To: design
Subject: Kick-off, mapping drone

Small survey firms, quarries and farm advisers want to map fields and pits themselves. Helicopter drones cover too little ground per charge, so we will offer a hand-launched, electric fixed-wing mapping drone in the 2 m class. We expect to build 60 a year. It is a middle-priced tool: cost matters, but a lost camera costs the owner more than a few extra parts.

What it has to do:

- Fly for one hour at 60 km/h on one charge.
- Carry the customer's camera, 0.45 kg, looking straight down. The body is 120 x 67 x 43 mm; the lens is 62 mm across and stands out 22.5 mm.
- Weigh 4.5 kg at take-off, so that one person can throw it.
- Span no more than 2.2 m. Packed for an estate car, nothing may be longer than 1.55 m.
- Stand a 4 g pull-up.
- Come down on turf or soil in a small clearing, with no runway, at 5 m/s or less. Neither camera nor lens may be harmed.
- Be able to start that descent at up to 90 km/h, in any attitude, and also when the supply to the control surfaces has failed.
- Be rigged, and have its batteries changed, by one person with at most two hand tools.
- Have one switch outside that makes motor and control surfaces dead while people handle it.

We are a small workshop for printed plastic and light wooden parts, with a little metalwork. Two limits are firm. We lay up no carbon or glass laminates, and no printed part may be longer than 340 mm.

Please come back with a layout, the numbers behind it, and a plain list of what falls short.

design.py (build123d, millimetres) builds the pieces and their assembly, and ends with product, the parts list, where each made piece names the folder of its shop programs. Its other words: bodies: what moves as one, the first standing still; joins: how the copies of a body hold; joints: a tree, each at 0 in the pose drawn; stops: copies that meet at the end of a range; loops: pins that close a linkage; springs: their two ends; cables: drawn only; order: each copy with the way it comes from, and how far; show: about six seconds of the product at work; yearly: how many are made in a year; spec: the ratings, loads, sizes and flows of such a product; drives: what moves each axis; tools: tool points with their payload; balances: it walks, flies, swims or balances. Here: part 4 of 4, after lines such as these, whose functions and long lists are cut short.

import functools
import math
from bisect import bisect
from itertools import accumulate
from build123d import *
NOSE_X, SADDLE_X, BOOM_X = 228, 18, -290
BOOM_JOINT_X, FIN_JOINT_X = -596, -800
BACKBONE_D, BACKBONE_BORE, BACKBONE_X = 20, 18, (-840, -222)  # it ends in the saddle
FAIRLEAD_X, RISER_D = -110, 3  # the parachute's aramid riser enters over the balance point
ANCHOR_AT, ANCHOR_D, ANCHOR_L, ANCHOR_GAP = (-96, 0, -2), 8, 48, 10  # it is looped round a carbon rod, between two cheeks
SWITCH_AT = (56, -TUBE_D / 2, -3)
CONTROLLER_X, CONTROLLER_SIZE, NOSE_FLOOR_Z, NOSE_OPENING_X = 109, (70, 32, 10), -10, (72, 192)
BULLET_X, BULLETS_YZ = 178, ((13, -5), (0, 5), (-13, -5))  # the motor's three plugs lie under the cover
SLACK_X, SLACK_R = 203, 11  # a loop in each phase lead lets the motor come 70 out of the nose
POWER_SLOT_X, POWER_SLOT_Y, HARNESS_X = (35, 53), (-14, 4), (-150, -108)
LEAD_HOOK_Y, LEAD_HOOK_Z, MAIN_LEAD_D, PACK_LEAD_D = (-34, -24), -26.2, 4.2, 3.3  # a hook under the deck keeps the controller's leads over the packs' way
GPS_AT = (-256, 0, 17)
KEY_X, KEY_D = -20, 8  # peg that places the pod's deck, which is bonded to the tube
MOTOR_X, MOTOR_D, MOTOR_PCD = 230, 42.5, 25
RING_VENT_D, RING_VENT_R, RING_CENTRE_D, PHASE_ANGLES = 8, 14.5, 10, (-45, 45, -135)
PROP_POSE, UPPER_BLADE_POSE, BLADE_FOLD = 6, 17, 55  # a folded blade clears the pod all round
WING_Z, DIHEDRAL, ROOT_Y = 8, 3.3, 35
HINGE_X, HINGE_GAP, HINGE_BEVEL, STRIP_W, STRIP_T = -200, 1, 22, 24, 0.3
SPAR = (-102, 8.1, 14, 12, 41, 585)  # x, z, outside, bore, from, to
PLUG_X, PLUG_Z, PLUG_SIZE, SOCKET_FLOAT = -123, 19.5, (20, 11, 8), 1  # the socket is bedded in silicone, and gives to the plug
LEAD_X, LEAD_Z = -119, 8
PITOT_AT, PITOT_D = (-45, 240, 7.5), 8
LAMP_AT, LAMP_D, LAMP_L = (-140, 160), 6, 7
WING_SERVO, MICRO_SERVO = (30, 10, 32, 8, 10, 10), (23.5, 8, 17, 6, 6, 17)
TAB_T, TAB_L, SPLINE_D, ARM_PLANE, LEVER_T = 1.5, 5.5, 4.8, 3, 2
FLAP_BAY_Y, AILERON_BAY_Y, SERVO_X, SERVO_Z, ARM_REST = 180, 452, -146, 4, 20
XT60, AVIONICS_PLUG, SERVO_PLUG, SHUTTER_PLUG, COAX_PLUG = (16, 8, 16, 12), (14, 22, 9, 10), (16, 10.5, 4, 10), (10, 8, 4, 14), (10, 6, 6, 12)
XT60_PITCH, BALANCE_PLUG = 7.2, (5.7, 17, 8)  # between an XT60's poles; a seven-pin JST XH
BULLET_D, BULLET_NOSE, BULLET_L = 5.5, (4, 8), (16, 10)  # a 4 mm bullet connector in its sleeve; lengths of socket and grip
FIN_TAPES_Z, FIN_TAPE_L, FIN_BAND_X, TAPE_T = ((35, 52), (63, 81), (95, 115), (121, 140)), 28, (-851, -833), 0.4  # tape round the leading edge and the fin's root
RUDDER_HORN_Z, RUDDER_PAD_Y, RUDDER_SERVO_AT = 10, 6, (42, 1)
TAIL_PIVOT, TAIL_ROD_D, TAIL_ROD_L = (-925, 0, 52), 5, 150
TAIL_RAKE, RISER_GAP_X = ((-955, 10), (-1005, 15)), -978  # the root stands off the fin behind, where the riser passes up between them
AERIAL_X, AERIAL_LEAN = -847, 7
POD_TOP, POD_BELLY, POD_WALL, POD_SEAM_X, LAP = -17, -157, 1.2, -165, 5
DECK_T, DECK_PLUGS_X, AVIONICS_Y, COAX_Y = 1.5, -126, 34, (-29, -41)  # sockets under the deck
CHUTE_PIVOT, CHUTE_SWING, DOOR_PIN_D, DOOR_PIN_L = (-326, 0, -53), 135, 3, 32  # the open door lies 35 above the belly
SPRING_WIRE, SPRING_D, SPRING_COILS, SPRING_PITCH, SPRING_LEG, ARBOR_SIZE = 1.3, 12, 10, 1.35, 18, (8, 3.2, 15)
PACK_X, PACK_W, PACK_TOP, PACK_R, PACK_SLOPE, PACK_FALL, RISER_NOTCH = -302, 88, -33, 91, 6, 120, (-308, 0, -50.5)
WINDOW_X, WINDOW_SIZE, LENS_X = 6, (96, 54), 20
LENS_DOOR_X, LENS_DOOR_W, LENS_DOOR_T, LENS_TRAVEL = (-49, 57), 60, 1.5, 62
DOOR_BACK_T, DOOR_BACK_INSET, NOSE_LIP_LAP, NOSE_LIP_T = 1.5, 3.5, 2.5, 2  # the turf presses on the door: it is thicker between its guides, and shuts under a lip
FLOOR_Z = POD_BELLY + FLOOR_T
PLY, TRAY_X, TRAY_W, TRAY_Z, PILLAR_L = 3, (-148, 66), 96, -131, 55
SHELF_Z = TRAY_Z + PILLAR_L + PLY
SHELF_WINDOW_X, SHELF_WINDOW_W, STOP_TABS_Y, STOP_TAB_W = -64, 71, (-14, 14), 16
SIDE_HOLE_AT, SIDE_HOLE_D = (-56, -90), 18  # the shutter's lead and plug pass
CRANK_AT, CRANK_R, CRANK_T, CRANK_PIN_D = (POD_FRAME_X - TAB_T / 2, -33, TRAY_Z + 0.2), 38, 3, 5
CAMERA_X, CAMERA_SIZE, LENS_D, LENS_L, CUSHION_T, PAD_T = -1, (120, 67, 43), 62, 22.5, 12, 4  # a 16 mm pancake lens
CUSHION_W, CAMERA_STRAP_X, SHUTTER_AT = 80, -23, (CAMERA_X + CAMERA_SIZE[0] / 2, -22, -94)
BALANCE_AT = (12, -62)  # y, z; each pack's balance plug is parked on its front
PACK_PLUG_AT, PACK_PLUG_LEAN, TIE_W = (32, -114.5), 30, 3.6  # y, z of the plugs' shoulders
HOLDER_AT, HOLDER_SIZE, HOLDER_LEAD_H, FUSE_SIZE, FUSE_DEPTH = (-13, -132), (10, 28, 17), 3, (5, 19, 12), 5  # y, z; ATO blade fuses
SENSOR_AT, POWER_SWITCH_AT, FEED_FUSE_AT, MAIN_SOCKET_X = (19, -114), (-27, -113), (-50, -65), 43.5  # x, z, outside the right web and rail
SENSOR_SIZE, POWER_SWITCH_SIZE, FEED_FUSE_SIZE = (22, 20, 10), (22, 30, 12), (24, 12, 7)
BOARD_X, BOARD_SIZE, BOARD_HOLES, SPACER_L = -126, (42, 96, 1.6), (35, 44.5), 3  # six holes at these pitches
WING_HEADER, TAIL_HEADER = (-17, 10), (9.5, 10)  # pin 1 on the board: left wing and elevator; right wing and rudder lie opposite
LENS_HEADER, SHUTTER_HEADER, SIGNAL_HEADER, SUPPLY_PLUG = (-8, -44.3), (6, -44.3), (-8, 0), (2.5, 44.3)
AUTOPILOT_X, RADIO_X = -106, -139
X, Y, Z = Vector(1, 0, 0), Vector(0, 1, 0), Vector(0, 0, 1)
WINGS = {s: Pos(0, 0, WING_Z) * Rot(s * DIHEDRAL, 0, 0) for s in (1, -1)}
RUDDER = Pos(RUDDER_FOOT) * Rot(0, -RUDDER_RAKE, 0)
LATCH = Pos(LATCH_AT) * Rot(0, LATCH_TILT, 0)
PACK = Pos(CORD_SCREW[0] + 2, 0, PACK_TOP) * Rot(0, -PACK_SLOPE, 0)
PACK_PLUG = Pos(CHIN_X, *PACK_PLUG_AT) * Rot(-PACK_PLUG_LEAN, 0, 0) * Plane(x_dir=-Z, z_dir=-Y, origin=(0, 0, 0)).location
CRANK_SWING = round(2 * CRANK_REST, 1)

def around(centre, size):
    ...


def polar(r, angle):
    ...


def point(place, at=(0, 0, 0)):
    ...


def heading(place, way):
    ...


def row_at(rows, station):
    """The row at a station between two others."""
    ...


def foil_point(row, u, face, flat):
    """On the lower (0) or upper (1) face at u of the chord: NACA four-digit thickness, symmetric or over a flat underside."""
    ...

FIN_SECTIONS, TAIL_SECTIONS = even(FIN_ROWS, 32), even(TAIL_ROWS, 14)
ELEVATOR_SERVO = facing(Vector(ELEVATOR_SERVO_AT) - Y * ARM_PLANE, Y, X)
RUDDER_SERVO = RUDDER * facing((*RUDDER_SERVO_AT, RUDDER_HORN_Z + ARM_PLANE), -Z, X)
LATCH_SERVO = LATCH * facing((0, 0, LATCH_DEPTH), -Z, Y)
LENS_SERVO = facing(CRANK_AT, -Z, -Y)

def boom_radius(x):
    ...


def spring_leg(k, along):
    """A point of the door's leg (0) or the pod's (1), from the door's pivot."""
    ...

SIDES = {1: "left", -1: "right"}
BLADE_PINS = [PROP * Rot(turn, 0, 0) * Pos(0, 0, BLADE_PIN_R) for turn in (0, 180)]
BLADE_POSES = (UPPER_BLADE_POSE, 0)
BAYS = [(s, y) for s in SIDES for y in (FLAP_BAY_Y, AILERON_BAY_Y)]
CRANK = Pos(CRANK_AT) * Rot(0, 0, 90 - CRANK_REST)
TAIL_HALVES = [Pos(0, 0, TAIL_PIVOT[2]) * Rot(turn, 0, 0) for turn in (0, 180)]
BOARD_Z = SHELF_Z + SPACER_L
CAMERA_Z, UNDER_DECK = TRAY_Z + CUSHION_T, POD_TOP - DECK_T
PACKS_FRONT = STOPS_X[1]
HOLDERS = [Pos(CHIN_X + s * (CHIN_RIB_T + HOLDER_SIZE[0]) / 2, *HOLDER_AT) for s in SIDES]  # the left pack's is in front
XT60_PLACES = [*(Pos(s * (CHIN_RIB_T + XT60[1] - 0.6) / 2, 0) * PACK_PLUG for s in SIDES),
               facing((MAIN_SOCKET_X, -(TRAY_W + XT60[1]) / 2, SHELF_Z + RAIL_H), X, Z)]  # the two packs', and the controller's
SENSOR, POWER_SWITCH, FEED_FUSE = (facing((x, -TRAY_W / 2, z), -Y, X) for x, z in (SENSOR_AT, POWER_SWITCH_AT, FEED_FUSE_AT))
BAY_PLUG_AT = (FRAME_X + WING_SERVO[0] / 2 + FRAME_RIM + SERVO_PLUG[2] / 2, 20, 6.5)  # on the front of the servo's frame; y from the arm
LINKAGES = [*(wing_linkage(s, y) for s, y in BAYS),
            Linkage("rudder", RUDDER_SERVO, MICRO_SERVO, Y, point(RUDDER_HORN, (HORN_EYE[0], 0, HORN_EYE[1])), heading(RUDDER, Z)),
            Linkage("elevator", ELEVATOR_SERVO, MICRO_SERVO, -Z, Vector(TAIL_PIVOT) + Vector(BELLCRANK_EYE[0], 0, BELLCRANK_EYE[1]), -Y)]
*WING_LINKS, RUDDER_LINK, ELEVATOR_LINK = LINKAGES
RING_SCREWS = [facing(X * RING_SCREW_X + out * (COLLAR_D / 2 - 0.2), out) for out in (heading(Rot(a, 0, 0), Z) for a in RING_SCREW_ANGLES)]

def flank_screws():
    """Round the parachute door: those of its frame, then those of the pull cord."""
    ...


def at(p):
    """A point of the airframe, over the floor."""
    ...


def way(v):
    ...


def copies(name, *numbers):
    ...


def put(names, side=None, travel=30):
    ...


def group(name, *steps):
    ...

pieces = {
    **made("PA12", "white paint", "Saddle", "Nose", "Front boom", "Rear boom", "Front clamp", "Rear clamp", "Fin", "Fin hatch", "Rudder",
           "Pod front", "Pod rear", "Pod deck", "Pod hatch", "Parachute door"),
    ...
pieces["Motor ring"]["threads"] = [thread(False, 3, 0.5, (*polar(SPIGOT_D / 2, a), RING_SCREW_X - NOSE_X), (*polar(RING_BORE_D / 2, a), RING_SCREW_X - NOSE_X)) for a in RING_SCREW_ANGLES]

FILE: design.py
bodies = {
    "airframe": ["Saddle-1"],
    "propeller": ["Motor can-1", "Motor bell-1", "Propeller adapter-1", "Yoke-1", "Propeller washer-1", "Propeller nut-1", *copies("Blade screw", 1, 2), *copies("Blade nut", 1, 2)],
    "upper blade": ["Blade-1"], "lower blade": ["Blade-2"],
    "parachute door": ["Parachute door-1", *copies("Door screw", 9, 10)], "parachute": ["Parachute-1"],
    "latch": ["Micro servo output-3", "Long servo arm-1", "Servo screw-9"],
    "lens crank": ["Micro servo output-4", "Long servo arm-2", "Lens crank-1", "Crank screw-1"], "lens door": ["Lens door-1"],
}
joints = [
    {"name": "propeller", "type": "hinge", "on": "airframe", "moves": "propeller", "at": at((MOTOR_X + 25, 0, 0)), "axis": way(X)},
    *({"name": f"{name} fold", "type": "hinge", "on": "propeller", "moves": name, "at": at(place.position), "axis": way(heading(place, -Y)),
       "range": [-pose, BLADE_FOLD - pose], "holds_by": "load"}
      for name, place, pose in zip(("upper blade", "lower blade"), BLADE_PINS, BLADE_POSES)),
    {"name": "latch", "type": "hinge", "on": "airframe", "moves": "latch", "at": at(LATCH_SERVO.position), "axis": way(heading(LATCH, Z)), "range": [0, 90]},
    {"name": "parachute door", "type": "hinge", "on": "airframe", "moves": "parachute door", "at": at(CHUTE_PIVOT), "axis": way(Y), "range": [0, CHUTE_SWING],
     "after": {"latch": 90}, "holds_by": ["Long servo arm-1", "Parachute door-1"]},
    # The pack lies in the door, and the frame keeps it there until the door opens; then it drops out and unfolds. The slide is the start of that fall
    {"name": "parachute", "type": "slide", "on": "parachute door", "moves": "parachute", "at": at(point(PACK, Z * -55)), "axis": way(heading(PACK, X)), "range": [0, PACK_FALL],
     "after": {"latch": 90, "parachute door": CHUTE_SWING}, "comes_out": True, "lifts_off": True, "lifted": True, "holds_by": ["Door frame-1", "Parachute-1"]},
    {"name": "lens crank", "type": "hinge", "on": "airframe", "moves": "lens crank", "at": at(CRANK_AT), "axis": way(Z), "range": [0, CRANK_SWING]},
    {"name": "lens door", "type": "slide", "on": "airframe", "moves": "lens door", "at": at((WINDOW_X, 0, FLOOR_Z + 1)), "axis": way(-X), "range": [0, LENS_TRAVEL]},
]
loops = [{"between": ["lens door", "lens crank"], "type": "slot", "at": at(point(CRANK, (CRANK_R, 0, -21))), "axis": way(Z), "along": way(Y)}]
stops = [{"joint": "parachute door", "at": CHUTE_SWING, "between": ["Parachute door-1", "Pod rear-1"]},
         {"joint": "parachute", "at": 0, "between": ["Parachute-1", "Parachute door-1"]},
         *({"joint": f"{name} fold", "at": end, "between": [f"Blade-{n}", "Yoke-1"]}
           for n, name, pose in zip((1, 2), ("upper blade", "lower blade"), BLADE_POSES) for end in (-pose, BLADE_FOLD - pose))]
drives = [
    {"joint": "propeller", "by": ["Motor stator-1", "Motor can-1"], "rated": 0.9, "peak": 1.1, "speed": 34000},
    {"joint": "latch", "by": ["Micro servo-3", "Micro servo output-3"], "rated": 0.25, "peak": 0.37, "speed": 330},  # on 5 V
    {"joint": "lens crank", "by": ["Micro servo-4", "Micro servo output-4"], "rated": 0.3, "peak": 0.45, "speed": 400},
]
glued = [
    ("Saddle-1", "Nose-1"), ("Saddle-1", "Front boom-1"), ("Front boom-1", "Rear boom-1"), ("Front boom-1", "Backbone-1"), ("Rear boom-1", "Backbone-1"),
    ("Saddle-1", "Backbone-1"), *((part, f"Longeron-{n}") for part in ("Saddle-1", "Nose-1") for n in (1, 2, 3, 4)), ("Saddle-1", "Anchor rod-1"),
    ("Saddle-1", "Pod deck-1"), ("Nose-1", "Pod deck-1"),
    *(("Pod deck-1", name) for name in ("Avionics socket-1", *copies("Aerial socket", 1, 2))),
    ("Fin-1", "Backbone-1"), ("Fin-1", "Rear boom-1"), ("Fin-1", "Aerial stub-1"), ("Fin-1", "Rudder pin-1"), ("Fin-1", "Rudder pin-2"),
    ("Rudder-1", "Horn-5"), ("Left inner wing-1", "Pitot probe-1"),
    ("Elevator pushrod-1", "Pushrod end-1"), ("Elevator pushrod-1", "Pushrod end-2"),
    ("Pod front-1", "Pod rear-1"), ("Pod front-1", "Door guide-1"), ("Pod front-1", "Door guide-2"), ("Pod rear-1", "Door pin-1"),
    ("Door frame-1", "Bulkhead-1"), ("Tray-1", "Pod frame-1"), ("Tray-1", "Camera bed-1"), ("Camera bed-1", "Camera collar-1"),
    ("Tray-1", "Foam pad-1"), *(("Shelf-1", name) for name in copies("Shelf rail", 1, 2)), *(("Sled-1", name) for name in copies("Pack stop", 1, 2)),
    *((part, name) for part in ("Tray-1", "Pod frame-1") for name in copies("Side web", 1, 2)),
]
taped = [
    ("Front clamp-1", "Clamp liner-1"), ("Rear clamp-1", "Clamp liner-2"),
    ("Fin-1", "Fin hatch-1"), ("Nose-1", "Speed controller-1"), *(("Nose-1", name) for name in copies("Phase socket", 1, 2, 3)), ("Saddle-1", "Satellite receiver-1"),
    ("Foam pad-1", "Autopilot-1"), ("Tray-1", "Data radio-1"), ("Tray-1", "Control receiver-1"), *((f"Battery-{n}", f"Balance plug-{n}") for n in (1, 2)),
    *(("Pod front-1", name) for part in ("Battery plug", "Fuse holder") for name in copies(part, 1, 2)), ("Side web-2", "Current sensor-1"), ("Side web-2", "Power switch-1"),
    ("Shelf rail-2", "Battery socket-3"), ("Shelf rail-2", "Feed fuse-1"), *((f"Servo frame-{n}", f"Servo socket-{n}") for n in (1, 2, 3, 4)),
]
melted_in = [
    *(("Pod front-1", name) for name in copies("Pod insert", *range(1, 11))), *(("Pod rear-1", name) for name in copies("Pod insert", 11, 12)),
    *(("Pod deck-1", name) for name in copies("Clamp insert", 1, 2)), *((f"Tailplane-{n}", f"Tail insert-{n}") for n in (1, 2)),
]
pressed = [("Fin-1", name) for name in copies("Tail bush", 1, 2)]
plugged = [
    ("Camera-1", "Shutter plug-1"), *((f"Fuse holder-{n}", f"Fuse-{n}") for n in (1, 2)),
    *((f"{kind} socket-{n}", f"{kind} plug-{n}") for kind, count in (("Battery", 3), ("Phase", 3), ("Avionics", 1), ("Aerial", 2), ("Servo", 4)) for n in range(1, count + 1)),
]

# Each control surface: what moves with it, its hinge, its throw and its hinge strip, if it has one
SURFACES = [
    *(([f"{SIDES[s].title()} {part}-1", f"Horn-{k + 1}"], point(WINGS[s], (HINGE_X, s * y, -STRIP_T / 2)), throw, f"{part.title()} hinge-{k // 2 + 1}")
      for k, (s, y) in enumerate(BAYS) for part, throw in [("flap", (0, 45)) if y == FLAP_BAY_Y else ("aileron", (-20, 12))]),
    (["Rudder-1", "Horn-5"], point(RUDDER, Z * RUDDER_HORN_Z), (-25, 25), None),
    ([*(copy for part in ("Tailplane", "Tail insert", "Tail screw") for copy in copies(part, 1, 2)), "Bellcrank-1", "Pivot rod-1", "Drive pin-1"], Vector(TAIL_PIVOT), (-15, 15), None),
]
SERVOS = [*((f"Wing servo-{n}", f"Wing servo output-{n}", f"Wing servo arm-{n}") for n in (1, 2, 3, 4)),
          *((f"Micro servo-{n}", f"Micro servo output-{n}", f"Tail servo arm-{n}") for n in (1, 2))]
RODS = [*([f"Wing pushrod-{n}"] for n in (1, 2, 3, 4)), ["Rudder pushrod-1"], ["Elevator pushrod-1", "Pushrod end-1", "Pushrod end-2"]]


def servo_angle(link, hinge, angle):
    """How far the servo turns to set its surface at that angle."""
    swung = lambda p, centre, turn: centre + (p - centre).rotate(Axis((0, 0, 0), link.axis), turn)
    eye, rod, low, high = swung(link.eye, hinge, angle), (link.tip - link.eye).length, -66, 75
    reach = lambda turn: (swung(link.tip, link.servo.position, turn) - eye).length - rod
    for _ in range(30):
        middle = (low + high) / 2
        low, high = (middle, high) if reach(middle) * reach(low) > 0 else (low, middle)
    return math.trunc(10 * low) / 10


throws = {}
for k, (link, (moving, hinge, throw, strip), (case, shaft, arm), rod) in enumerate(zip(LINKAGES, SURFACES, SERVOS, RODS)):
    name, axis, ends = link.name, way(link.axis), (2 * k + 1, 2 * k + 2)
    throws[name] = [servo_angle(link, hinge, angle) for angle in throw]
    bodies |= {name: moving, f"{name} arm": [shaft, arm], f"{name} rod": [*rod, *(copy for part in ("Clevis", "Lock nut") for copy in copies(part, *ends))]}
    joints += [{"name": f"{name} servo", "type": "hinge", "on": "airframe", "moves": f"{name} arm", "at": at(link.servo.position), "axis": axis, "range": sorted(throws[name])},
               {"name": f"{name} link", "type": "hinge", "on": f"{name} arm", "moves": f"{name} rod", "at": at(link.tip), "axis": axis},
               {"name": name, "type": "hinge", "on": "airframe", "moves": name, "at": at(hinge), "axis": axis, "range": list(throw), **({"flexes": strip} if strip else {})}]
    loops.append({"between": [f"{name} rod", name], "at": at(link.eye), "axis": axis})
    drives.append({"joint": f"{name} servo", "by": [case, shaft], "rated": 0.4 if strip else 0.3, "peak": 0.6 if strip else 0.45, "speed": 400})


def servo_steps(k):
    case, shaft, arm = SERVOS[k]
    return put([case, shaft]), put(arm, heading(LINKAGES[k].servo, Z), 10)


def rod_steps(k, side):
    """A short pushrod gets its lock nuts and clevises, which snap over arm and horn."""
    link = LINKAGES[k]
    return [group(f"{link.name} pushrod", put(RODS[k]),
                  *(put(f"{part}-{n}", end, 12) for n, end in ((2 * k + 1, link.way), (2 * k + 2, -link.way)) for part in ("Lock nut", "Clevis"))),
            put(f"@{link.name} pushrod", side, 30)]


def wing_steps(s):
    n, side, out, down = (1 if s > 0 else 2), SIDES[s].title(), heading(WINGS[s], s * Y), heading(WINGS[s], -Z)
    rib, inner, middle, outer = (f"{side} {part}-1" for part in ("root rib", "inner wing", "middle wing", "outer wing"))
    dowels, pins = copies("Wing dowel", 3 * n - 2, 3 * n - 1, 3 * n), copies("Root pin", 2 * n - 1, 2 * n)
    glued.extend([(rib, inner), (inner, middle), (middle, outer), *((f"Spar-{n}", part) for part in (rib, inner, middle)), (f"Tip spar-{n}", middle), (f"Tip spar-{n}", outer),
                  *zip(dowels, (inner, middle, outer)), *((name, rib) for name in (*pins, f"Wing plug-{n}")), (f"Wing socket-{n}", "Saddle-1"), (f"Lamp-{n}", inner),
                  (f"Flap hinge-{n}", inner), (f"Flap hinge-{n}", middle), (f"Aileron hinge-{n}", middle), (f"Aileron hinge-{n}", outer)])
    melted_in.append((rib, f"Wing insert-{n}"))
    # From the tip inward: each length goes over its spar dry, and is glued along the ways from its inner face before the next length covers that face
    steps = [put(middle), put(f"Spar-{n}", -out, 230), group(f"{SIDES[s]} tip", put(outer), put(f"Tip spar-{n}", -out, 190), put(dowels[2], -out)), put(f"@{SIDES[s]} tip", out, 190),
             put(dowels[1], -out), put(inner, -out, 350), put(dowels[0], -out), put(rib, -out), put(f"Wing insert-{n}", Z), put(f"Lamp-{n}", down)]
    for j, (part, bay_in) in enumerate((("flap", inner), ("aileron", middle))):
        k = 2 * n - 2 + j
        surface, strip, cover = f"{side} {part}-1", f"{part.title()} hinge-{n}", f"{side} servo cover-{j + 1}"
        glued.extend([(f"Servo frame-{k + 1}", bay_in), (surface, f"Horn-{k + 1}"), (surface, strip)])
        taped.append((cover, bay_in))
        steps += [put(strip, down), put(surface, -X), put(f"Horn-{k + 1}", down), put(f"Servo frame-{k + 1}", down),
                  group(f"{SIDES[s]} {part} plug", put(f"Servo socket-{k + 1}"), put(f"Servo plug-{k + 1}", out, 12)), put(f"@{SIDES[s]} {part} plug", down),
                  group(f"{SIDES[s]} {part} servo", *servo_steps(k)), put(f"@{SIDES[s]} {part} servo", down), put(copies("Servo screw", 2 * k + 1, 2 * k + 2), down),
                  *rod_steps(k, down), put(cover, down)]
    # The leads are drawn out through the root rib and pinned into the plug, which goes in last
    wing = group(f"{SIDES[s]} wing", *steps, *([put("Pitot probe-1", X, 50)] if s > 0 else []), put(f"Wing plug-{n}", -s * Y))
    # The root pins stand waxed in the saddle's drilled seats while their glue in the rib sets, so that they take the jig's places
    return [put(pins, s * Y), wing, put(f"@{SIDES[s]} wing", s * Y, 130)]


def order():
    # Screws into metal get thread locker of medium strength, save the thumb screws, the tail's and those with lock nuts
    hinge, latch_way = heading(RUDDER, Z), heading(LATCH, Z)
    flank = [put(f"Door screw-{k + 1}", heading(place, Z), 10) for k, place in enumerate(flank_screws())]
    return [
        put("Saddle-1"), put("Satellite receiver-1", -X, 60), put("Wing socket-1", Y), put("Wing socket-2", -Y), put("Anchor rod-1", Y, 60),
        group("elevator servo", *servo_steps(5), put("Clevis-11", -Z)),
        {"put": ["@elevator servo"], "path": [[0, 8, -1], [0, 0, -60]]}, put(copies("Micro servo screw", 3, 4), -Z, 50),
        put(copies("Longeron", 1, 2, 3, 4), X, 320), put("Backbone-1", -X, 80), put("Front boom-1", -X, 580), put("Rear boom-1", -X, 270),
        group("elevator pushrod", put("Elevator pushrod-1"), put("Pushrod end-1", ELEVATOR_LINK.way), put("Pushrod end-2", -ELEVATOR_LINK.way),
              put("Lock nut-11", ELEVATOR_LINK.way, 12), put("Lock nut-12", -ELEVATOR_LINK.way, 12), put("Clevis-12", -ELEVATOR_LINK.way, 10)),
        put("@elevator pushrod", -ELEVATOR_LINK.way, 660),
        group("fin", put("Fin-1"), put("Tail bush-1", Y, 10), put("Tail bush-2", -Y, 10), put("Bellcrank-1", -X, 160), put(["Pivot rod-1", "Drive pin-1"], Y, 100),
              put("Aerial stub-1", -Z), group("rudder servo", *servo_steps(4)), put("@rudder servo", -Y, 40), put(copies("Micro servo screw", 1, 2), -Y),
              put("Rudder-1", heading(RUDDER, -X), 70), put("Rudder pin-1", -hinge), put("Rudder pin-2", hinge, 40), put("Horn-5", Y), *rod_steps(4, Y)),
        put("@fin", -X, 130), put("Fin hatch-1", -Y),
        *(step for n, half in enumerate(TAIL_HALVES, 1) for step in (
            group(f"tail half {n}", put(f"Tailplane-{n}"), put(f"Tail insert-{n}", heading(half, -Z), 10)),
            put(f"@tail half {n}", heading(half, Y), 80), put(f"Tail screw-{n}", heading(half, Z), 12))),
        # The switch is screwed into its nut by its square bezel
        group("nose", put("Nose-1"), {"put": ["Switch nut-1"], "path": [[0, 18, 0], [35, 0, 10], [0, 0, 40]]}, put("Arming switch-1", -Y)),
        put("@nose", X, 220), put("Speed controller-1", Z, 50),
        group("motor", put("Motor ring-1"), put(copies("Grommet", 1, 2, 3), -X), put(["Motor stator-1", "Motor can-1", "Motor bell-1", "Propeller adapter-1"], X),
              put(copies("Motor screw", 1, 2, 3, 4), -X)),
        put("@motor", X), *(put(f"Ring screw-{k + 1}", heading(place, Z), 10) for k, place in enumerate(RING_SCREWS)),
        *(step for n in (1, 2, 3) for step in (  # the motor's plugs are mated above the opening, and laid in
            group(f"phase {n}", put(f"Phase socket-{n}"), put(f"Phase plug-{n}", X, 12)), put(f"@phase {n}", Z, 40))),
        put("Nose cover-1", Z), put(copies("Cover screw", 1, 2), Z),
        group("deck", put("Pod deck-1"), put(copies("Clamp insert", 1, 2), Z), put(["Avionics socket-1", *copies("Aerial socket", 1, 2)], -Z)), put("@deck", -Z),
        group("front clamp", put("Front clamp-1"), put("Clamp liner-1", -Z, 50)), put("@front clamp", Z, 60), put(copies("Clamp screw", 1, 2), Z, 60),
        group("pod",
              put("Pod front-1"), put(copies("Pod insert", *range(1, 11)), Z, 130), {"put": ["Lens door-1"], "path": [[-2 * NOSE_LIP_LAP, 0, 0], [0, 0, 150]]}, put(copies("Door guide", 1, 2), Z, 150),
              group("tray", put("Pod frame-1"), put(["Micro servo-4", "Micro servo output-4"], -X), put(copies("Frame bolt", 1, 2), -X), put(copies("Small nut", 1, 2), X, 10),
                    put("Tray-1", -Z), put("Long servo arm-2", -Z), put("Lens crank-1", -Z), put("Crank screw-1", -Z),
                    put(["Foam pad-1", "Camera bed-1", "Data radio-1", "Control receiver-1"], Z, 60), put(["Autopilot-1", "Camera collar-1"], Z, 60), put(copies("Side web", 1, 2), Z, 60)),
              put("@tray", Z, 150), put(copies("Pillar", 1, 2, 3, 4), Z, 130),
              # Plugs, fuse holders, sensor, power switch and the controller's socket are soldered into one harness on the bench, and laid in as such
              *({"put": [name], "path": [[0, 0, 30], [70, 0, 0]]} for part in ("Battery plug", "Fuse holder", "Fuse") for name in copies(part, 2, 1)),
              {"put": ["Plug tie-1"], "in_place": "tied"}, {"put": ["Current sensor-1", "Power switch-1"], "path": [[0, 0, 57], [0, 25, 0], [0, 0, 70]]},
              group("shelf", put("Shelf-1"), put(copies("Shelf rail", 1, 2), Z), put(copies("Board spacer", *range(1, 7)), Z), put("Servo board-1", Z),
                    put(copies("Board bolt", *range(1, 7)), Z), put(copies("Small nut", *range(3, 9)), -Z, 10)),
              put("@shelf", Z, 80), *(put(copies(f"Keeper {part}", 1, 2), Z, 80) for part in ("spacer", "washer", "screw")),
              {"put": ["Battery socket-3", "Feed fuse-1"], "path": [[0, 0, 18], [0, 25, 0], [0, 0, 50]]},
              group("pod tail", put("Pod rear-1"), put(copies("Pod insert", 11, 12), Z), put("Door frame-1", X, 140), *flank[:8],
                    put("Bulkhead-1", X, 50),
                    group("latch servo", put("Latch bracket-1"), put(["Micro servo-3", "Micro servo output-3"], heading(LATCH, X)), put(copies("Micro servo screw", 5, 6), heading(LATCH, X))),
                    {"put": ["@latch servo"], "path": [[2, 0, 9], [50, 0, 0]]}, put(copies("Bracket screw", 1, 2), -X, 15),
                    group("door", put("Parachute door-1"), *flank[8:], put(["Door spring-1", "Spring arbor-1"], (1, 0, 1)), put("Parachute-1", heading(PACK, X), PACK_FALL)),
                    put("@door", (-0.04, 0, -1), 130), put("Door pin-1", Y, 40), put("Long servo arm-1", -latch_way), put("Servo screw-9", -latch_way)),
              put("@pod tail", -X)),
        put(["Avionics plug-1", *copies("Aerial plug", 1, 2)], -X, 12),  # the thin leads between pod and tube are plugged in while the pod is held 90 below its deck
        put("@pod", -Z, 90), put(copies("Pod screw", 1, 2, 3, 4), Z),
        {"put": ["Battery plug-3"], "path": [[0, 0, 9], [0, 30, 0], [130, 0, 0]]},  # the controller's, through the nose hatch
        group("rear clamp", put("Rear clamp-1"), put("Clamp liner-2", -Z, 50)), put("@rear clamp", Z, 60), put(copies("Rear clamp screw", 1, 2), Z, 60),
        put("Joiner-1", Y, 200), *wing_steps(1), *wing_steps(-1), put(copies("Wing screw", 1, 2), Z),
        {"put": ["Camera-1"], "path": [[0, 0, 38], [200, 0, 0]]}, {"put": ["Camera strap-1"], "in_place": "tied"}, put("Shutter plug-1", X, 12),  # camera and packs go through the nose hatch
        group("packs", put("Sled-1"), put(copies("Pack stop", 1, 2), Z),
              put("Battery-1", Z, 50), put("Battery-2", Z, 50), put(copies("Balance plug", 1, 2), X), {"put": copies("Battery strap", 1, 2), "in_place": "tied"}),
        put("@packs", X, 240), *({"put": [f"Thumb screw-{n}"], "path": [[0, 0, 11], [8, -3 * s, 0], [70, 0, 0]]} for n, s in enumerate(SIDES, 1)),
        *({"put": [name], "path": [list(heading(PACK_PLUG, -X) * 9), [0, -20, 12], [70, 0, 0]]} for name in copies("Battery socket", 2, 1)),
        {"put": ["Pod hatch-1"], "path": [[20, 0, 0], [50, 0, -40]]}, put(copies("Pod screw", 5, 6), Z),
        group("propeller", put("Yoke-1"), *(step for n, place in enumerate(BLADE_PINS, 1) for step in (
            put(f"Blade-{n}", heading(place, Z)), put(f"Blade screw-{n}", heading(place, Y)), put(f"Blade nut-{n}", heading(place, -Y), 10)))),
        put("@propeller", X, 50), put("Propeller washer-1", X, 40), put("Propeller nut-1", X, 40),
    ]


def course(points):
    """Points of the airframe, each with the direction between its neighbours."""
    points = [Vector(p) for p in points]
    return [(p, (b - a).normalized()) for a, p, b in zip(points[:1] + points, points, points[1:] + points[-1:])]


def cable(d, colour, *points, on="airframe", start=None):
    return {"d": d, "finish": f"{colour} rubber", "through": [[start if start and not k else on, at(p), way(along)] for k, (p, along) in enumerate(course(points))]}


def lead(colours, *points):
    """Several cores that lie together."""
    cores, across, d = [[] for _ in colours], Vector(1, 2, 3), 0.8 if len(colours) > 3 else 1
    for p, along in course(points):
        across = (across - along * across.dot(along)).normalized()
        for k, core in enumerate(cores):
            u, v = polar(d / 2 / math.sin(math.pi / len(cores)), 360 * k / len(cores))
            core.append(p + across * u + along.cross(across) * v)
    return [cable(d, colour, *core) for colour, core in zip(colours, cores)]


PAIR, SERVO_LEAD, DATA_LEAD = ("red", "black"), ("brown", "red", "orange"), ("red", "black", "blue", "green")


def header(pin_1, along, turned=False):
    """Down into a socket of the servo board, so far along it from its first pin."""
    x, y = ((-1 if turned else 1) * v for v in (pin_1[0] + along, pin_1[1]))
    return (BOARD_X + x, y, BOARD_Z + 17), (BOARD_X + x, y, BOARD_Z + 8.6)


def socket(column, row):
    """Down into a socket of the autopilot."""
    x, y = AUTOPILOT_X - 15 + 14 * column, -20 + 12 * row
    return (x, y, TRAY_Z + PAD_T + 19), (x, y, TRAY_Z + PAD_T + 12)


def servo_output(x):
    """Down into the autopilot's row of servo outputs."""
    return (AUTOPILOT_X + x, 28, TRAY_Z + PAD_T + 21), (AUTOPILOT_X + x, 28, TRAY_Z + PAD_T + 10)


def loop_to_board(y, end):
    """From the deck's opening to a socket of the board, by a loop that lets the pod come down."""
    x, v, _ = end[0]
    return (-140, y, -29), (-156, y * 1.5, -35), (-178, y * 2, -42), (-188, y * 2.2, -60), (-177, y * 2.2, -75), (-162, (y * 2 + v) / 2, -69), (-154, v, -52), (x - 12, v, -41), *end


def loop_from_deck(x, y, z):
    """From a plug under the deck down behind the shelf, by a like loop."""
    return (x, y, z), (x - 5, y, z - 1.5), (-152, y, -32), (-178, y, -41), (-189, y, -68), (-187, y * 0.9, -103), (-173, y * 0.85, -119), (-158, y * 0.8, -108), (-146, y * 0.7, -94)


def pole(k, colour, end, radius=0):
    """Out of the back of an XT60's socket (end -1) or plug (end 1): straight, or on a bend until a leaning plug's lead lies level."""
    back, side = XT60[3] if end > 0 else -XT60[0], XT60_PITCH / 2 * (1 if colour == "red" else -1)
    offsets = [polar(radius, (90 - PACK_PLUG_LEAN) * n / 5 - 90) for n in range(6)] if radius else [(0, 0), (2, 0)]
    return [point(XT60_PLACES[k], (back + end * out, 0, side + radius + across)) for out, across in offsets]


def pack_leads():
    """Each pack's own leads, to its socket and to its balance plug; they leave with the sled."""
    left, right = (place.position.X for place in XT60_PLACES[:2])
    ways = [(0, "red", 24, [(82, 22, -43), (93, 24, -55), (92, 31, -69), (left + 1.5, 37.5, -82), (left, 39, -90)]),
            (0, "black", 30, [(82, 29, -43), (92, 32, -54), (92, 39, -68), (left + 1.5, 45.5, -82), (left, 46.3, -92)]),
            (1, "red", -30, [(72, -25, -44), (78, -10, -50), (right + 1, 14, -62), (right, 33, -76), (right, 39, -89)]),
            (1, "black", -24, [(69.5, -19, -42.5), (74, -5, -46), (right, 17, -56), (right, 39, -72), (right, 46.3, -89)])]
    plug_x, (y, z) = PACKS_FRONT + BALANCE_PLUG[0] / 2, BALANCE_AT
    return [*(cable(PACK_LEAD_D, colour, (PACKS_FRONT, v, -41), (PACKS_FRONT + 3, v, -41), *points, *pole(k, colour, -1)[::-1]) for k, colour, v, points in ways),
            *(cable(1, "white", (PACKS_FRONT, s * y, -36), (PACKS_FRONT + 6, s * y, -36.5), (PACKS_FRONT + 10, s * y, -41), (PACKS_FRONT + 7, s * y, -46.5), (plug_x + 0.5, s * y, -50.5),
                    (plug_x, s * y, z + BALANCE_PLUG[2])) for s in SIDES)]  # a flat ribbon of seven cores


def fused_leads(k, red, black):
    """From a pack's plug round into the right flank and the current sensor: the red lead through its fuse, the black under it."""
    x, ends, z = HOLDERS[k].position.X, around(HOLDER_AT[0], HOLDER_SIZE[1]), HOLDER_AT[1] + HOLDER_LEAD_H
    along, low = XT60_PLACES[k].position.X, HOLDER_AT[1] - 2.5
    sensor = lambda n: [point(SENSOR, (SENSOR_SIZE[0] / 2 + out, (1.5 - n) * (PACK_LEAD_D + 1), SENSOR_SIZE[2] / 2)) for out in (14, 0)]
    return [cable(PACK_LEAD_D, "red", *pole(k, "red", 1, 12), ((along + x) / 2, ends[1] + 6, z), (x, ends[1], z)),
            cable(PACK_LEAD_D, "red", (x, ends[0], z), (x, ends[0] - 2, z + 0.1), *red, *sensor(2 * k)),
            cable(PACK_LEAD_D, "black", *pole(k, "black", 1, 15.5), (along, ends[1] + 7, low), (along, ends[0] + 4, low), *black, *sensor(2 * k + 1))]


def main_leads(colour, s):
    """Sensor to power switch; round to the socket on the rail; and from its plug over the packs' way, through the deck's hook, to the controller."""
    (x, z), turn, flank = POWER_SWITCH_AT, 14, -TRAY_W / 2 - 5.5
    rear, y, end = x - POWER_SWITCH_SIZE[0] / 2, flank - s * 2.5, MAIN_SOCKET_X + s * XT60_PITCH / 2
    hook, back = LEAD_HOOK_Z + MAIN_LEAD_D / 2, CONTROLLER_X - CONTROLLER_SIZE[0] / 2
    bend = [(rear - 2 - u, y, z + turn + v) for k in range(13) for u, v in [polar(turn, 15 * k - 90)]]
    rise = [Vector(end - turn + u, y + (XT60_PLACES[2].position.Y - y) * k / 6, SHELF_Z - 4 - 2 * (s > 0) + v) for k in range(7) for u, v in [polar(turn, 15 * k - 90)]]
    nose = [(end, -16, hook - 0.8), (end + 1, -6.5 - s, -21.8), (end + 6 - s, 2 - 2 * s, -14.5), (60 + s, 5.5 - 3 * s, -7.2), (back - 4, 6 - 3 * s, -5), (back, 6 - 3 * s, -5)]
    return [cable(MAIN_LEAD_D, colour, (SENSOR_AT[0] - SENSOR_SIZE[0] / 2, flank, z + s * 4), (x + POWER_SWITCH_SIZE[0] / 2, flank, z + s * 4)),
            cable(MAIN_LEAD_D, colour, (rear, y, z), *bend, (rear + 4, y, z + 2 * turn - 0.1), (-4, y, z + 2 * turn - 3 - s), rise[0] - X * 6, *rise, *pole(2, colour, -1)[::-1]),
            cable(MAIN_LEAD_D, colour, *pole(2, colour, 1), (end, -46.5, -30), (end, LEAD_HOOK_Y[0], hook), (end, LEAD_HOOK_Y[1], hook + 0.1), *nose)]

def phase_leads(colour, y, z, angle):
    """The controller to a socket, and its plug by a loop of slack through a grommet to the motor."""
    vent, up, front = polar(RING_VENT_R, angle), math.copysign(1, -z), CONTROLLER_X + CONTROLLER_SIZE[0] / 2
    shift, back, level = math.copysign(4.5, -y if y else vent[0]), SLACK_R + abs(vent[1] - z) / 2, NOSE_FLOOR_Z + CONTROLLER_SIZE[2] / 2
    loop = [(SLACK_X + u, y + shift * k / 18, (z if k < 10 else vent[1]) + up * (r + v)) for k in range(19) for r in [SLACK_R if k < 10 else back] for u, v in [polar(r, 20 * k - 90)]]
    socket_x = BULLET_X - BULLET_L[0]
    return [cable(3.5, colour, (front, y * 0.8, level), (front + 0.5, y * 0.8, level), (socket_x - 0.5, y, z), (socket_x, y, z)),
            cable(3.5, colour, (BULLET_X + BULLET_L[1], y, z), (SLACK_X - 4, y, z), *loop, (SLACK_X + 4, y + shift, vent[1]), (NOSE_X - 4, *vent), (NOSE_X, *vent), (MOTOR_X + 10, *vent))]


def off_switch(x, z, toward):
    """Out of a socket in the power switch's outer face, and round until it runs along that face."""
    return [point(POWER_SWITCH, Vector(x, z, POWER_SWITCH_SIZE[2] + out) + toward * (6.5 + aside)) for n in range(6) for out, aside in [polar(6.5, 18 * n - 90)]]


def across_to_board(x, along):
    """Behind the packs, to the board's supply socket."""
    end = header(SUPPLY_PLUG, along)
    return (x + 7, -51, -50), (x, -36, -42), (x, 20, -42), (end[0][0] + 13, 38 + along, -42), (end[0][0] + 3.5, end[0][1] - 1.5, -46.5), *end


def on_boom(x, angle):
    """The riser, taped on the boom's left side."""
    return x, *polar(boom_radius(x) + RISER_D / 2 + 0.6, angle)


def on_fin(x, z):
    """The riser, taped on the fin's left side."""
    row = row_at(FIN_SECTIONS, z)
    return x, foil_point(row, (row[1] - x) / (row[1] - row[2]), 1, False).Z + RISER_D / 2 + TAPE_T + 0.2, z


def wing_leads(s):
    """Board to root socket, root plug to the lamp and to the socket in each bay, and each servo to its plug."""
    wing = lambda *points: [point(WINGS[s], (x, s * y, z)) for x, y, z in points]
    plug = lambda dx, dz: (PLUG_X + dx, s * (ROOT_Y + PLUG_SIZE[1]), PLUG_Z + dz)
    x, mouth, z = BAY_PLUG_AT
    to_bay = lambda y: wing((LEAD_X - 2, y - 13, LEAD_Z - 1), (x + 1.5, y - 3, z), (x, y + mouth - SERVO_PLUG[0], z))
    end = ARM_PLANE + WING_SERVO[2]
    return [
        cable(3.4, "grey", (PLUG_X - 3, s * (ROOT_Y - PLUG_SIZE[1]), PLUG_Z), (PLUG_X - 3, s * 17, PLUG_Z - 1.5), (PLUG_X - 3.5, s * 8, 6), (PLUG_X - 6, s * 5, -16),
              *loop_to_board(s * 5, header(WING_HEADER, 9, s < 0))),
        *lead(SERVO_LEAD, plug(2, -1), *wing((LEAD_X - 2, 60, LEAD_Z - 1), (LEAD_X - 2, 150, LEAD_Z - 1)), *to_bay(FLAP_BAY_Y)),
        *lead(SERVO_LEAD, plug(5, -1), *wing((LEAD_X + 1, 60, LEAD_Z - 1), (LEAD_X + 1, 240, LEAD_Z), (LEAD_X, AILERON_BAY_Y - 30, LEAD_Z)), *to_bay(AILERON_BAY_Y)),
        *(core for y in (FLAP_BAY_Y, AILERON_BAY_Y) for core in lead(SERVO_LEAD, *wing(
            (SERVO_X + 4, y + end, 2.4), (SERVO_X + 6, y + end + 3, 2.4), (x - 2, y + end + 4, 2.6), (x + 1.5, y + end, 4.5), (x, y + mouth + SERVO_PLUG[3], z)))),
        *lead(PAIR, plug(2, 2), *wing((LEAD_X - 2, 60, LEAD_Z + 2), (LEAD_X - 2, 144, LEAD_Z + 2), (LEAD_X - 10, 156, 11), (LAMP_AT[0] + 2, LAMP_AT[1], 11.5), (*LAMP_AT, LAMP_L)))]


def down_the_boom(y, z):
    """From over the deck's opening to the backbone's end, beside the pushrod."""
    return (-150, y * 1.3, -17), (-185, y * 1.6, z - 7), (BACKBONE_X[1] + 6, y, z), (BACKBONE_X[1] - 30, y, z), (BACKBONE_X[0] + 12, y, z)


def down_from_nose(y, z):
    """From the nose along the floor of the tube to the deck's opening."""
    return (SADDLE_X + 8, y, z), (KEY_X, y, z), (ANCHOR_AT[0], y, z), (HARNESS_X[1] - 6, y * 0.8, z - 3)


def to_avionics_socket(y, dy):
    """Out of the deck's opening, and round into the back of the socket."""
    back, z = DECK_PLUGS_X + AVIONICS_PLUG[0], UNDER_DECK - AVIONICS_PLUG[2] / 2
    return (HARNESS_X[1] - 10, y, -28), (HARNESS_X[1] - 6, 14, -30.5), (back + 9, 24 + dy / 2, z - 4), (back + 7, AVIONICS_Y + dy - 1, z), (back, AVIONICS_Y + dy, z)


def from_avionics_plug(dy, column, row):
    end = socket(column, row)
    return *loop_from_deck(DECK_PLUGS_X - AVIONICS_PLUG[3], AVIONICS_Y + dy, UNDER_DECK - AVIONICS_PLUG[2] / 2), (end[0][0] - 9, end[0][1] + 3, -97), *end


def aerial_leads(k, colour, d, radio_y, *tail):
    """A radio to its plug under the deck, and the socket to the tail."""
    y, z, back = COAX_Y[k], UNDER_DECK - COAX_PLUG[2] / 2, DECK_PLUGS_X + COAX_PLUG[0]
    return [cable(d, colour, *loop_from_deck(DECK_PLUGS_X - COAX_PLUG[3], y, z), (RADIO_X - 1, radio_y, -104), (RADIO_X, radio_y, TRAY_Z + 11)),
            cable(d, colour, (back, y, z), (back + 7, y + 1.5, z - 1), (back + 10, y + 10, z - 6), (back + 2, -14, -30.5), (back - 9, -8, -28), (-134, -7, -21), *tail)]


# Supply rails
#   14.8 V, 50 A at full throttle: two packs in parallel, each by its own XT60 and a 40 A blade fuse; current sensor, power switch, a third XT60, 80 A speed controller,
#     three phase leads with 4 mm bullets
#   14.8 V, 4 A at most: from the power switch through the 7.5 A feed fuse beside it, in 0.75 mm2, to the servo board
#   6 V, 5 A, twice: two converters on the board, each behind its own 4 A fuse. A wing servo stalls at 1.4 A, a micro servo at 1.05 A.
#     One feeds the left wing and the elevator (3.9 A), the other the right wing, the rudder and the lens door (4.9 A)
#   5 V, 3 A: the current sensor's own regulator, ahead of the power switch, to the autopilot, and from there to the parachute's latch (0.9 A), satellite receiver,
#     pitot probe, data radio and control receiver; so the parachute opens when the servo board or its feed has failed
# The arming switch works the power switch, which takes the supply from the motor and from all servos but the latch's.
# Signals: the autopilot drives the throttle and the latch, and seven servos and the shutter through the servo board. The controller brakes the motor electrically.
# The servos have their own drivers and potentiometers. The plugs in the sockets of board and autopilot are left out
# Between pod and tube: the controller's leads part at their XT60, those of wings and tail at the board, the sensors', the throttle's and the arming switch's at the
# avionics plug, the aerials' at their own. The thin leads plug into controller, current sensor and power switch.
cables = [
    *pack_leads(), *wing_leads(1), *wing_leads(-1),
    *fused_leads(0, [(85.5, -38, -124.5), (79.5, -48, -115), (66, -53, -109)], [(83.5, -36, -130.5), (77.5, -47, -121.5), (64, -53.5, -114)]),
    *fused_leads(1, [(72.5, -39, -126), (67, -48.5, -122), (57, -52.6, -118)], [(74.5, -36, -132.5), (70, -47, -127.5), (58, -52.8, -122.6)]),
    *main_leads("red", 1), *main_leads("black", -1),
    *(core for colour, (y, z), angle in zip(("red", "yellow", "black"), BULLETS_YZ, PHASE_ANGLES) for core in phase_leads(colour, y, z, angle)),
    cable(2, "red", *off_switch(6, 10, Y), (-21, -66.4, -92), (-21.5, -64, -82), (-25, -56, -70), (-34, -52, -65.3), point(FEED_FUSE, (FEED_FUSE_SIZE[0] / 2, 0, 3.5))),  # the board's feed
    cable(2, "red", point(FEED_FUSE, (-FEED_FUSE_SIZE[0] / 2, 0, 3.5)), (-70, -51.7, -64.5), (-86, -53, -58), *across_to_board(-105, -5)),
    cable(2, "black", *off_switch(1, 10, Y), (-27, -66.4, -92), (-36, -64, -80), (-60, -59, -70), (-84, -56.5, -56), *across_to_board(-102, 0)),
    *lead(PAIR, Vector(SWITCH_AT) + Y * 14, Vector(SWITCH_AT) + (-0.5, 17, 0), (50, -6, -3), (38, -8.5, -8), *down_from_nose(-9, -17.5), *to_avionics_socket(0, -7)),  # arming switch
    cable(2, "grey", *loop_from_deck(DECK_PLUGS_X - AVIONICS_PLUG[3], AVIONICS_Y - 7, UNDER_DECK - AVIONICS_PLUG[2] / 2), (-128, 8, -84), (-100, -18, -84), (-86, -42, -82), (-74, -60, -88),
          (-56, -66, -105), (-44, -66.5, -109.7), *off_switch(-6, 3, -X)[::-1]),  # and on to the power switch
    *lead(DATA_LEAD, *(point(SENSOR, (-5, -5, SENSOR_SIZE[2] + out)) for out in (0, 1)), (7, -63, -119), (-40, -63, -119), (-70, -57, -113), (-86, -44, -107), (-96, -24, -103), (-102, -11, -103),
          *socket(1, 1)),  # 5 V and readings
    *lead(("white", "black"), (CONTROLLER_X - 31, -9, -5), (CONTROLLER_X - 37, -9, -5), (65, -6, 0), (54, -2, 3), (42, -3, -2), (34, -5, -11),
          *down_from_nose(-6.5, -18), *to_avionics_socket(2, -2.5)),  # throttle
    *lead(DATA_LEAD, (GPS_AT[0] + 9, 0, GPS_AT[2]), (-215, 6, 16), (-160, 12, 2), (-130, 9, -17), *to_avionics_socket(7, 2.5)),  # satellite receiver
    *lead(DATA_LEAD, (PLUG_X + 3, ROOT_Y - PLUG_SIZE[1], PLUG_Z), (PLUG_X + 3, 16, PLUG_Z - 3), (PLUG_X + 3, 11, 2), (PLUG_X + 3, 9, -18), *to_avionics_socket(9, 7)),  # pitot probe
    *lead(DATA_LEAD, (PLUG_X + 6, ROOT_Y + PLUG_SIZE[1], PLUG_Z + 2), *(point(WINGS[1], p) for p in (
        (LEAD_X + 1.5, 60, LEAD_Z + 2), (LEAD_X + 1.5, 170, LEAD_Z + 2), (SPAR[0] - 10, 205, 14.8), (SPAR[0], 216, 16.8), (SPAR[0] + 12, 226, 15.5), (PITOT_AT[0] - 18, PITOT_AT[1] - 0.5, 8), PITOT_AT))),
    *(cable(2, "grey", *from_avionics_plug(*ends)) for ends in ((-2.5, 1, 0), (2.5, 0, 2), (7, 1, 2))),  # the same three, on to the autopilot
    cable(3, "grey", *servo_output(-8)[::-1], (-127, 18, -93), (-150, 4, -86), (-159, 0, -68), (-154, 0, -49), (-139, 0, -41), *header(SIGNAL_HEADER, 8)),  # seven servo signals and the shutter's
    *lead(SERVO_LEAD, point(ELEVATOR_SERVO, (MICRO_SERVO[3], 0, -14)), (-168, -16, 10), (-152, -9, -4), (-138, 0, -18), *loop_to_board(2, header(TAIL_HEADER, 3.5))),
    *lead(SERVO_LEAD, point(RUDDER_SERVO, (MICRO_SERVO[3], -2.5, -14)), (-918, 5.5, 21), (-895, 5.5, 3), *down_the_boom(5.5, 2)[::-1], (-138, 2, -21),
          *loop_to_board(-2, header(TAIL_HEADER, 2.5, True))),
    *lead(SERVO_LEAD, point(LATCH_SERVO, (-8, 0, -MICRO_SERVO[2])), point(LATCH_SERVO, (-8, 0, -28)), (-160, 0, -98), (-125, 14, -90), (-104, 25, -96), *servo_output(6)),
    *lead(SERVO_LEAD, point(LENS_SERVO, (-4, 2.5, -MICRO_SERVO[2])), point(LENS_SERVO, (-4, 4, -24)), (-84, -38, -99), (-96, -51, -96), (-116, -53, -88), (-132, -54, -72), (-135, -51, -52),
          *header(LENS_HEADER, -2)),
    *lead(("yellow", "black"), Vector(SHUTTER_AT) + X * SHUTTER_PLUG[3], Vector(SHUTTER_AT) + (21, -4, 0), (77, -35, -94), (61, -38.5, -94), (40, -42, -93), (-40, -42.5, -90),
          (SIDE_HOLE_AT[0] - 2, -46.5, SIDE_HOLE_AT[1] + 2), (-72, -52, -82), (-95, -55, -78), (-112, -54, -71), (-118, -52, -53),
          *header(SHUTTER_HEADER, 1)),
    *lead(DATA_LEAD, (RADIO_X, -20, TRAY_Z + 11), (RADIO_X + 1, -20, -106), (RADIO_X + 10, -20, -98), *socket(0, 0)),  # data radio
    *lead(DATA_LEAD, (RADIO_X, 24, TRAY_Z + 11), (RADIO_X + 1, 20, -105), (RADIO_X + 11, 0, -97), *socket(0, 1)),  # control receiver
    *aerial_leads(1, "black", 1.6, -34, *down_the_boom(-5, -4), (AERIAL_X + 7, -4, -4), (AERIAL_X + 1.5, -0.8, -6.5), (AERIAL_X, 0, -9)),
    cable(1, "dark red", (AERIAL_X + AERIAL_LEAN, 0, -33), (-838, 0, -45), (-832, 0, -53), (-820, 0, -52), (-793, 0, -59), (-772, 0, -71), (-775, 0, -80)),
    *aerial_leads(0, "grey", 1, 12, *down_the_boom(-4.5, 5), (AERIAL_X + 6, -2, 5), (AERIAL_X + 3.3, 0, 10), (AERIAL_X + 2.5, 0, 15.5),
                  *((leading + 1.5, 0, z) for z, leading, *_ in FIN_SECTIONS if 15 < z < 135)),  # the control receiver's aerial, up the fin
    # The riser is taped out along the boom, up behind the tailplane's pins and back over the tailplane. The canopy peels it off, and so pulls from above the tail
    cable(RISER_D, "black", (PACK_X, 8, -52), (-307, 15, -51.5), (RISER_NOTCH[0], 27, RISER_NOTCH[2]), (-311, 33.2, -46.5), (-320, 27.9, -36), (-338, 17.1, -27), (-355, 7.3, -24.4), (-385, 5, -23.4),
          *(on_boom(*spot) for spot in ((-415, -56), (-445, -25), (-480, -3), (-530, 5), (-600, 8), (-700, 10), (FIN_JOINT_X, 14))), (-842, 14.7, 5.6), (-875, 11.4, 13),
          *(on_fin(*spot) for spot in ((-910, 24), (-945, 28), (RISER_GAP_X + 10, 31), (RISER_GAP_X, 43), (RISER_GAP_X, 61), (RISER_GAP_X + 10, 73), (-940, 76), (-908, 75), (-888, 66), (-877, 49),
                                       (-870, 31))), (-853, 7.2, 17), (-835, 7.6, 13.9),
          *(on_boom(*spot) for spot in ((FIN_JOINT_X, 60), (-700, 60), (-600, 60), (-500, 60), (-440, 62))), (-385, 10.2, 21.7), (-335, 8, 24.1), (-298, 8, 27.5), (-286, 8, 29.7), (-265, 8, 29.7),
          (-245, 8, 27.1), (-190, 8, 27.5), (-140, 5, 30.6),
          (FAIRLEAD_X - 12, 1, 32.8), (FAIRLEAD_X - 4, 0, 32.8), (FAIRLEAD_X + 0.4, 0, 26.5), (FAIRLEAD_X + 3, 0, 14),
          *((ANCHOR_AT[0] + x, k * 0.5 - 1, ANCHOR_AT[2] + z) for k in range(7) for x, z in [polar((ANCHOR_D + RISER_D) / 2 + 0.2, 190 + 50 * k)]), (FAIRLEAD_X + 6, 2.5, -1),
          start="parachute"),
    cable(1, "white", *((PACK.position.X, s * y, z) for s in (-1, 1) for y, z in [(46.5, -57.5), (45.6, -45), (45.5, -36), (44.3, -32.6), (41, -31.5), (25, -32.3)][::-s]), on="parachute door"),  # pull cord
    cable(0.6, "orange", *((CAMERA_X + x, 0, CAMERA_Z + CAMERA_SIZE[2] + z) for x, z in (  # a tape between the camera's strap eyelets lifts it out of its collar
        (-60, -6), (-61.8, -2.5), (-60, 0.5), (-45, 0.5), (-32, 1.4), (-12, 1.4), (5, 0.5), (55, 0.5), (76, -2), (82, -9), (74, -12), (60, -6)))),
]
steps = order()


def surfaces(flap=0.0, turn=0, elevator=0.0):
    """The servos' angles for shares of the full throws; a turn of 1 is to the left."""
    share = lambda name, part: round(abs(part) * throws[name][part > 0], 1)
    return {f"{name} servo": share(name, part) for name, part in (
        ("left flap", flap), ("right flap", flap), ("left aileron", -turn), ("right aileron", turn), ("rudder", -turn), ("elevator", -elevator))}


product = {
    "name": "Fixed-wing mapping drone",
    "yearly": 60,
    "pieces": pieces,
    "bodies": bodies,
    "joins": [*([*pair, "glue"] for pair in glued + taped), *([*pair, "press"] for pair in melted_in + pressed + plugged),
              *([f"Battery strap-{n}", name, "tie"] for n in (1, 2) for name in ("Battery-1", "Battery-2", "Sled-1")),
              *(["Plug tie-1", name, "tie"] for name in (*copies("Battery plug", 1, 2), "Pod front-1")),
              *(["Camera strap-1", name, "tie"] for name in ("Camera-1", "Tray-1"))],  # the straps close by hook and loop
    "joints": joints,
    "loops": loops,
    "stops": stops,
    "drives": drives,
    "springs": [{"copy": "Door spring-1", "from": ["airframe", at(spring_leg(1, SPRING_LEG) + CHUTE_PIVOT)], "to": ["parachute door", at(spring_leg(0, SPRING_LEG) + CHUTE_PIVOT)]}],
    "cables": cables,
    "tools": [{"on": "Camera-1", "at": at((LENS_X, 0, CAMERA_Z - LENS_L)), "payload_kg": 0.45}],
    "balances": True,
    "order": steps,
    "show": [
        {"move": {"propeller": 540, "upper blade fold": -UPPER_BLADE_POSE, **surfaces(flap=0.4, elevator=0.8)}, "seconds": 0.8, "steady": True},
        {"move": {"propeller": 1080, **surfaces(), "lens crank": CRANK_SWING}, "seconds": 0.8, "steady": True},
        {"move": {"propeller": 1620, **surfaces(turn=1, elevator=0.5)}, "seconds": 0.8, "steady": True},
        {"move": {"propeller": 2340, **surfaces(turn=-1, elevator=-0.8)}, "seconds": 1, "steady": True},
        {"move": {"propeller": 2790 - PROP_POSE, **surfaces(flap=1), "lens crank": 0}, "seconds": 1},
        {"move": {"upper blade fold": BLADE_FOLD - UPPER_BLADE_POSE, "lower blade fold": BLADE_FOLD, "latch": 90}, "seconds": 0.8},
        {"move": {"parachute door": CHUTE_SWING}, "seconds": 0.6},
        {"move": {"parachute": PACK_FALL}, "seconds": 0.5},
    ],
    "spec": {
        "grams": 4500, "size": [1373, 1977, None], "volts": 14.8, "watts": 150, "run_hours": 1,  # in cruise; the mass is an estimate
        "loads": [{"on": "Pod front-1", "newtons": 1800, "way": way(Z), "at": at((LENS_DOOR_X[0], 0, POD_BELLY))},  # the landing: 45 J, in 25 mm of turf
                  {"on": "Shelf-1", "newtons": 181, "way": way(X), "at": at((SHELF_WINDOW_X, 0, SHELF_Z))},  # the packs, in that opening
                  {"on": "Anchor rod-1", "newtons": 730, "way": way(Z), "at": at(ANCHOR_AT)},  # the parachute opening at 90 km/h
                  *({"on": f"{side.title()} middle wing-1", "newtons": 88, "way": way(Z), "at": at(point(WINGS[s], (SPAR[0], s * 420, 0)))} for s, side in SIDES.items())],  # lift at 4 g, as one force
        "work": [{"drive": f"{name} servo", "by": "motor", "out": name, "travel": travel, "newtons": air, "rated": rated}  # air loads at 60 km/h, N mm
                 for name, travel, air, rated in (("left flap", 44, 110, 400), ("left aileron", 31, 60, 400), ("rudder", 49, 40, 300), ("elevator", 29, 80, 300))],
    },
}
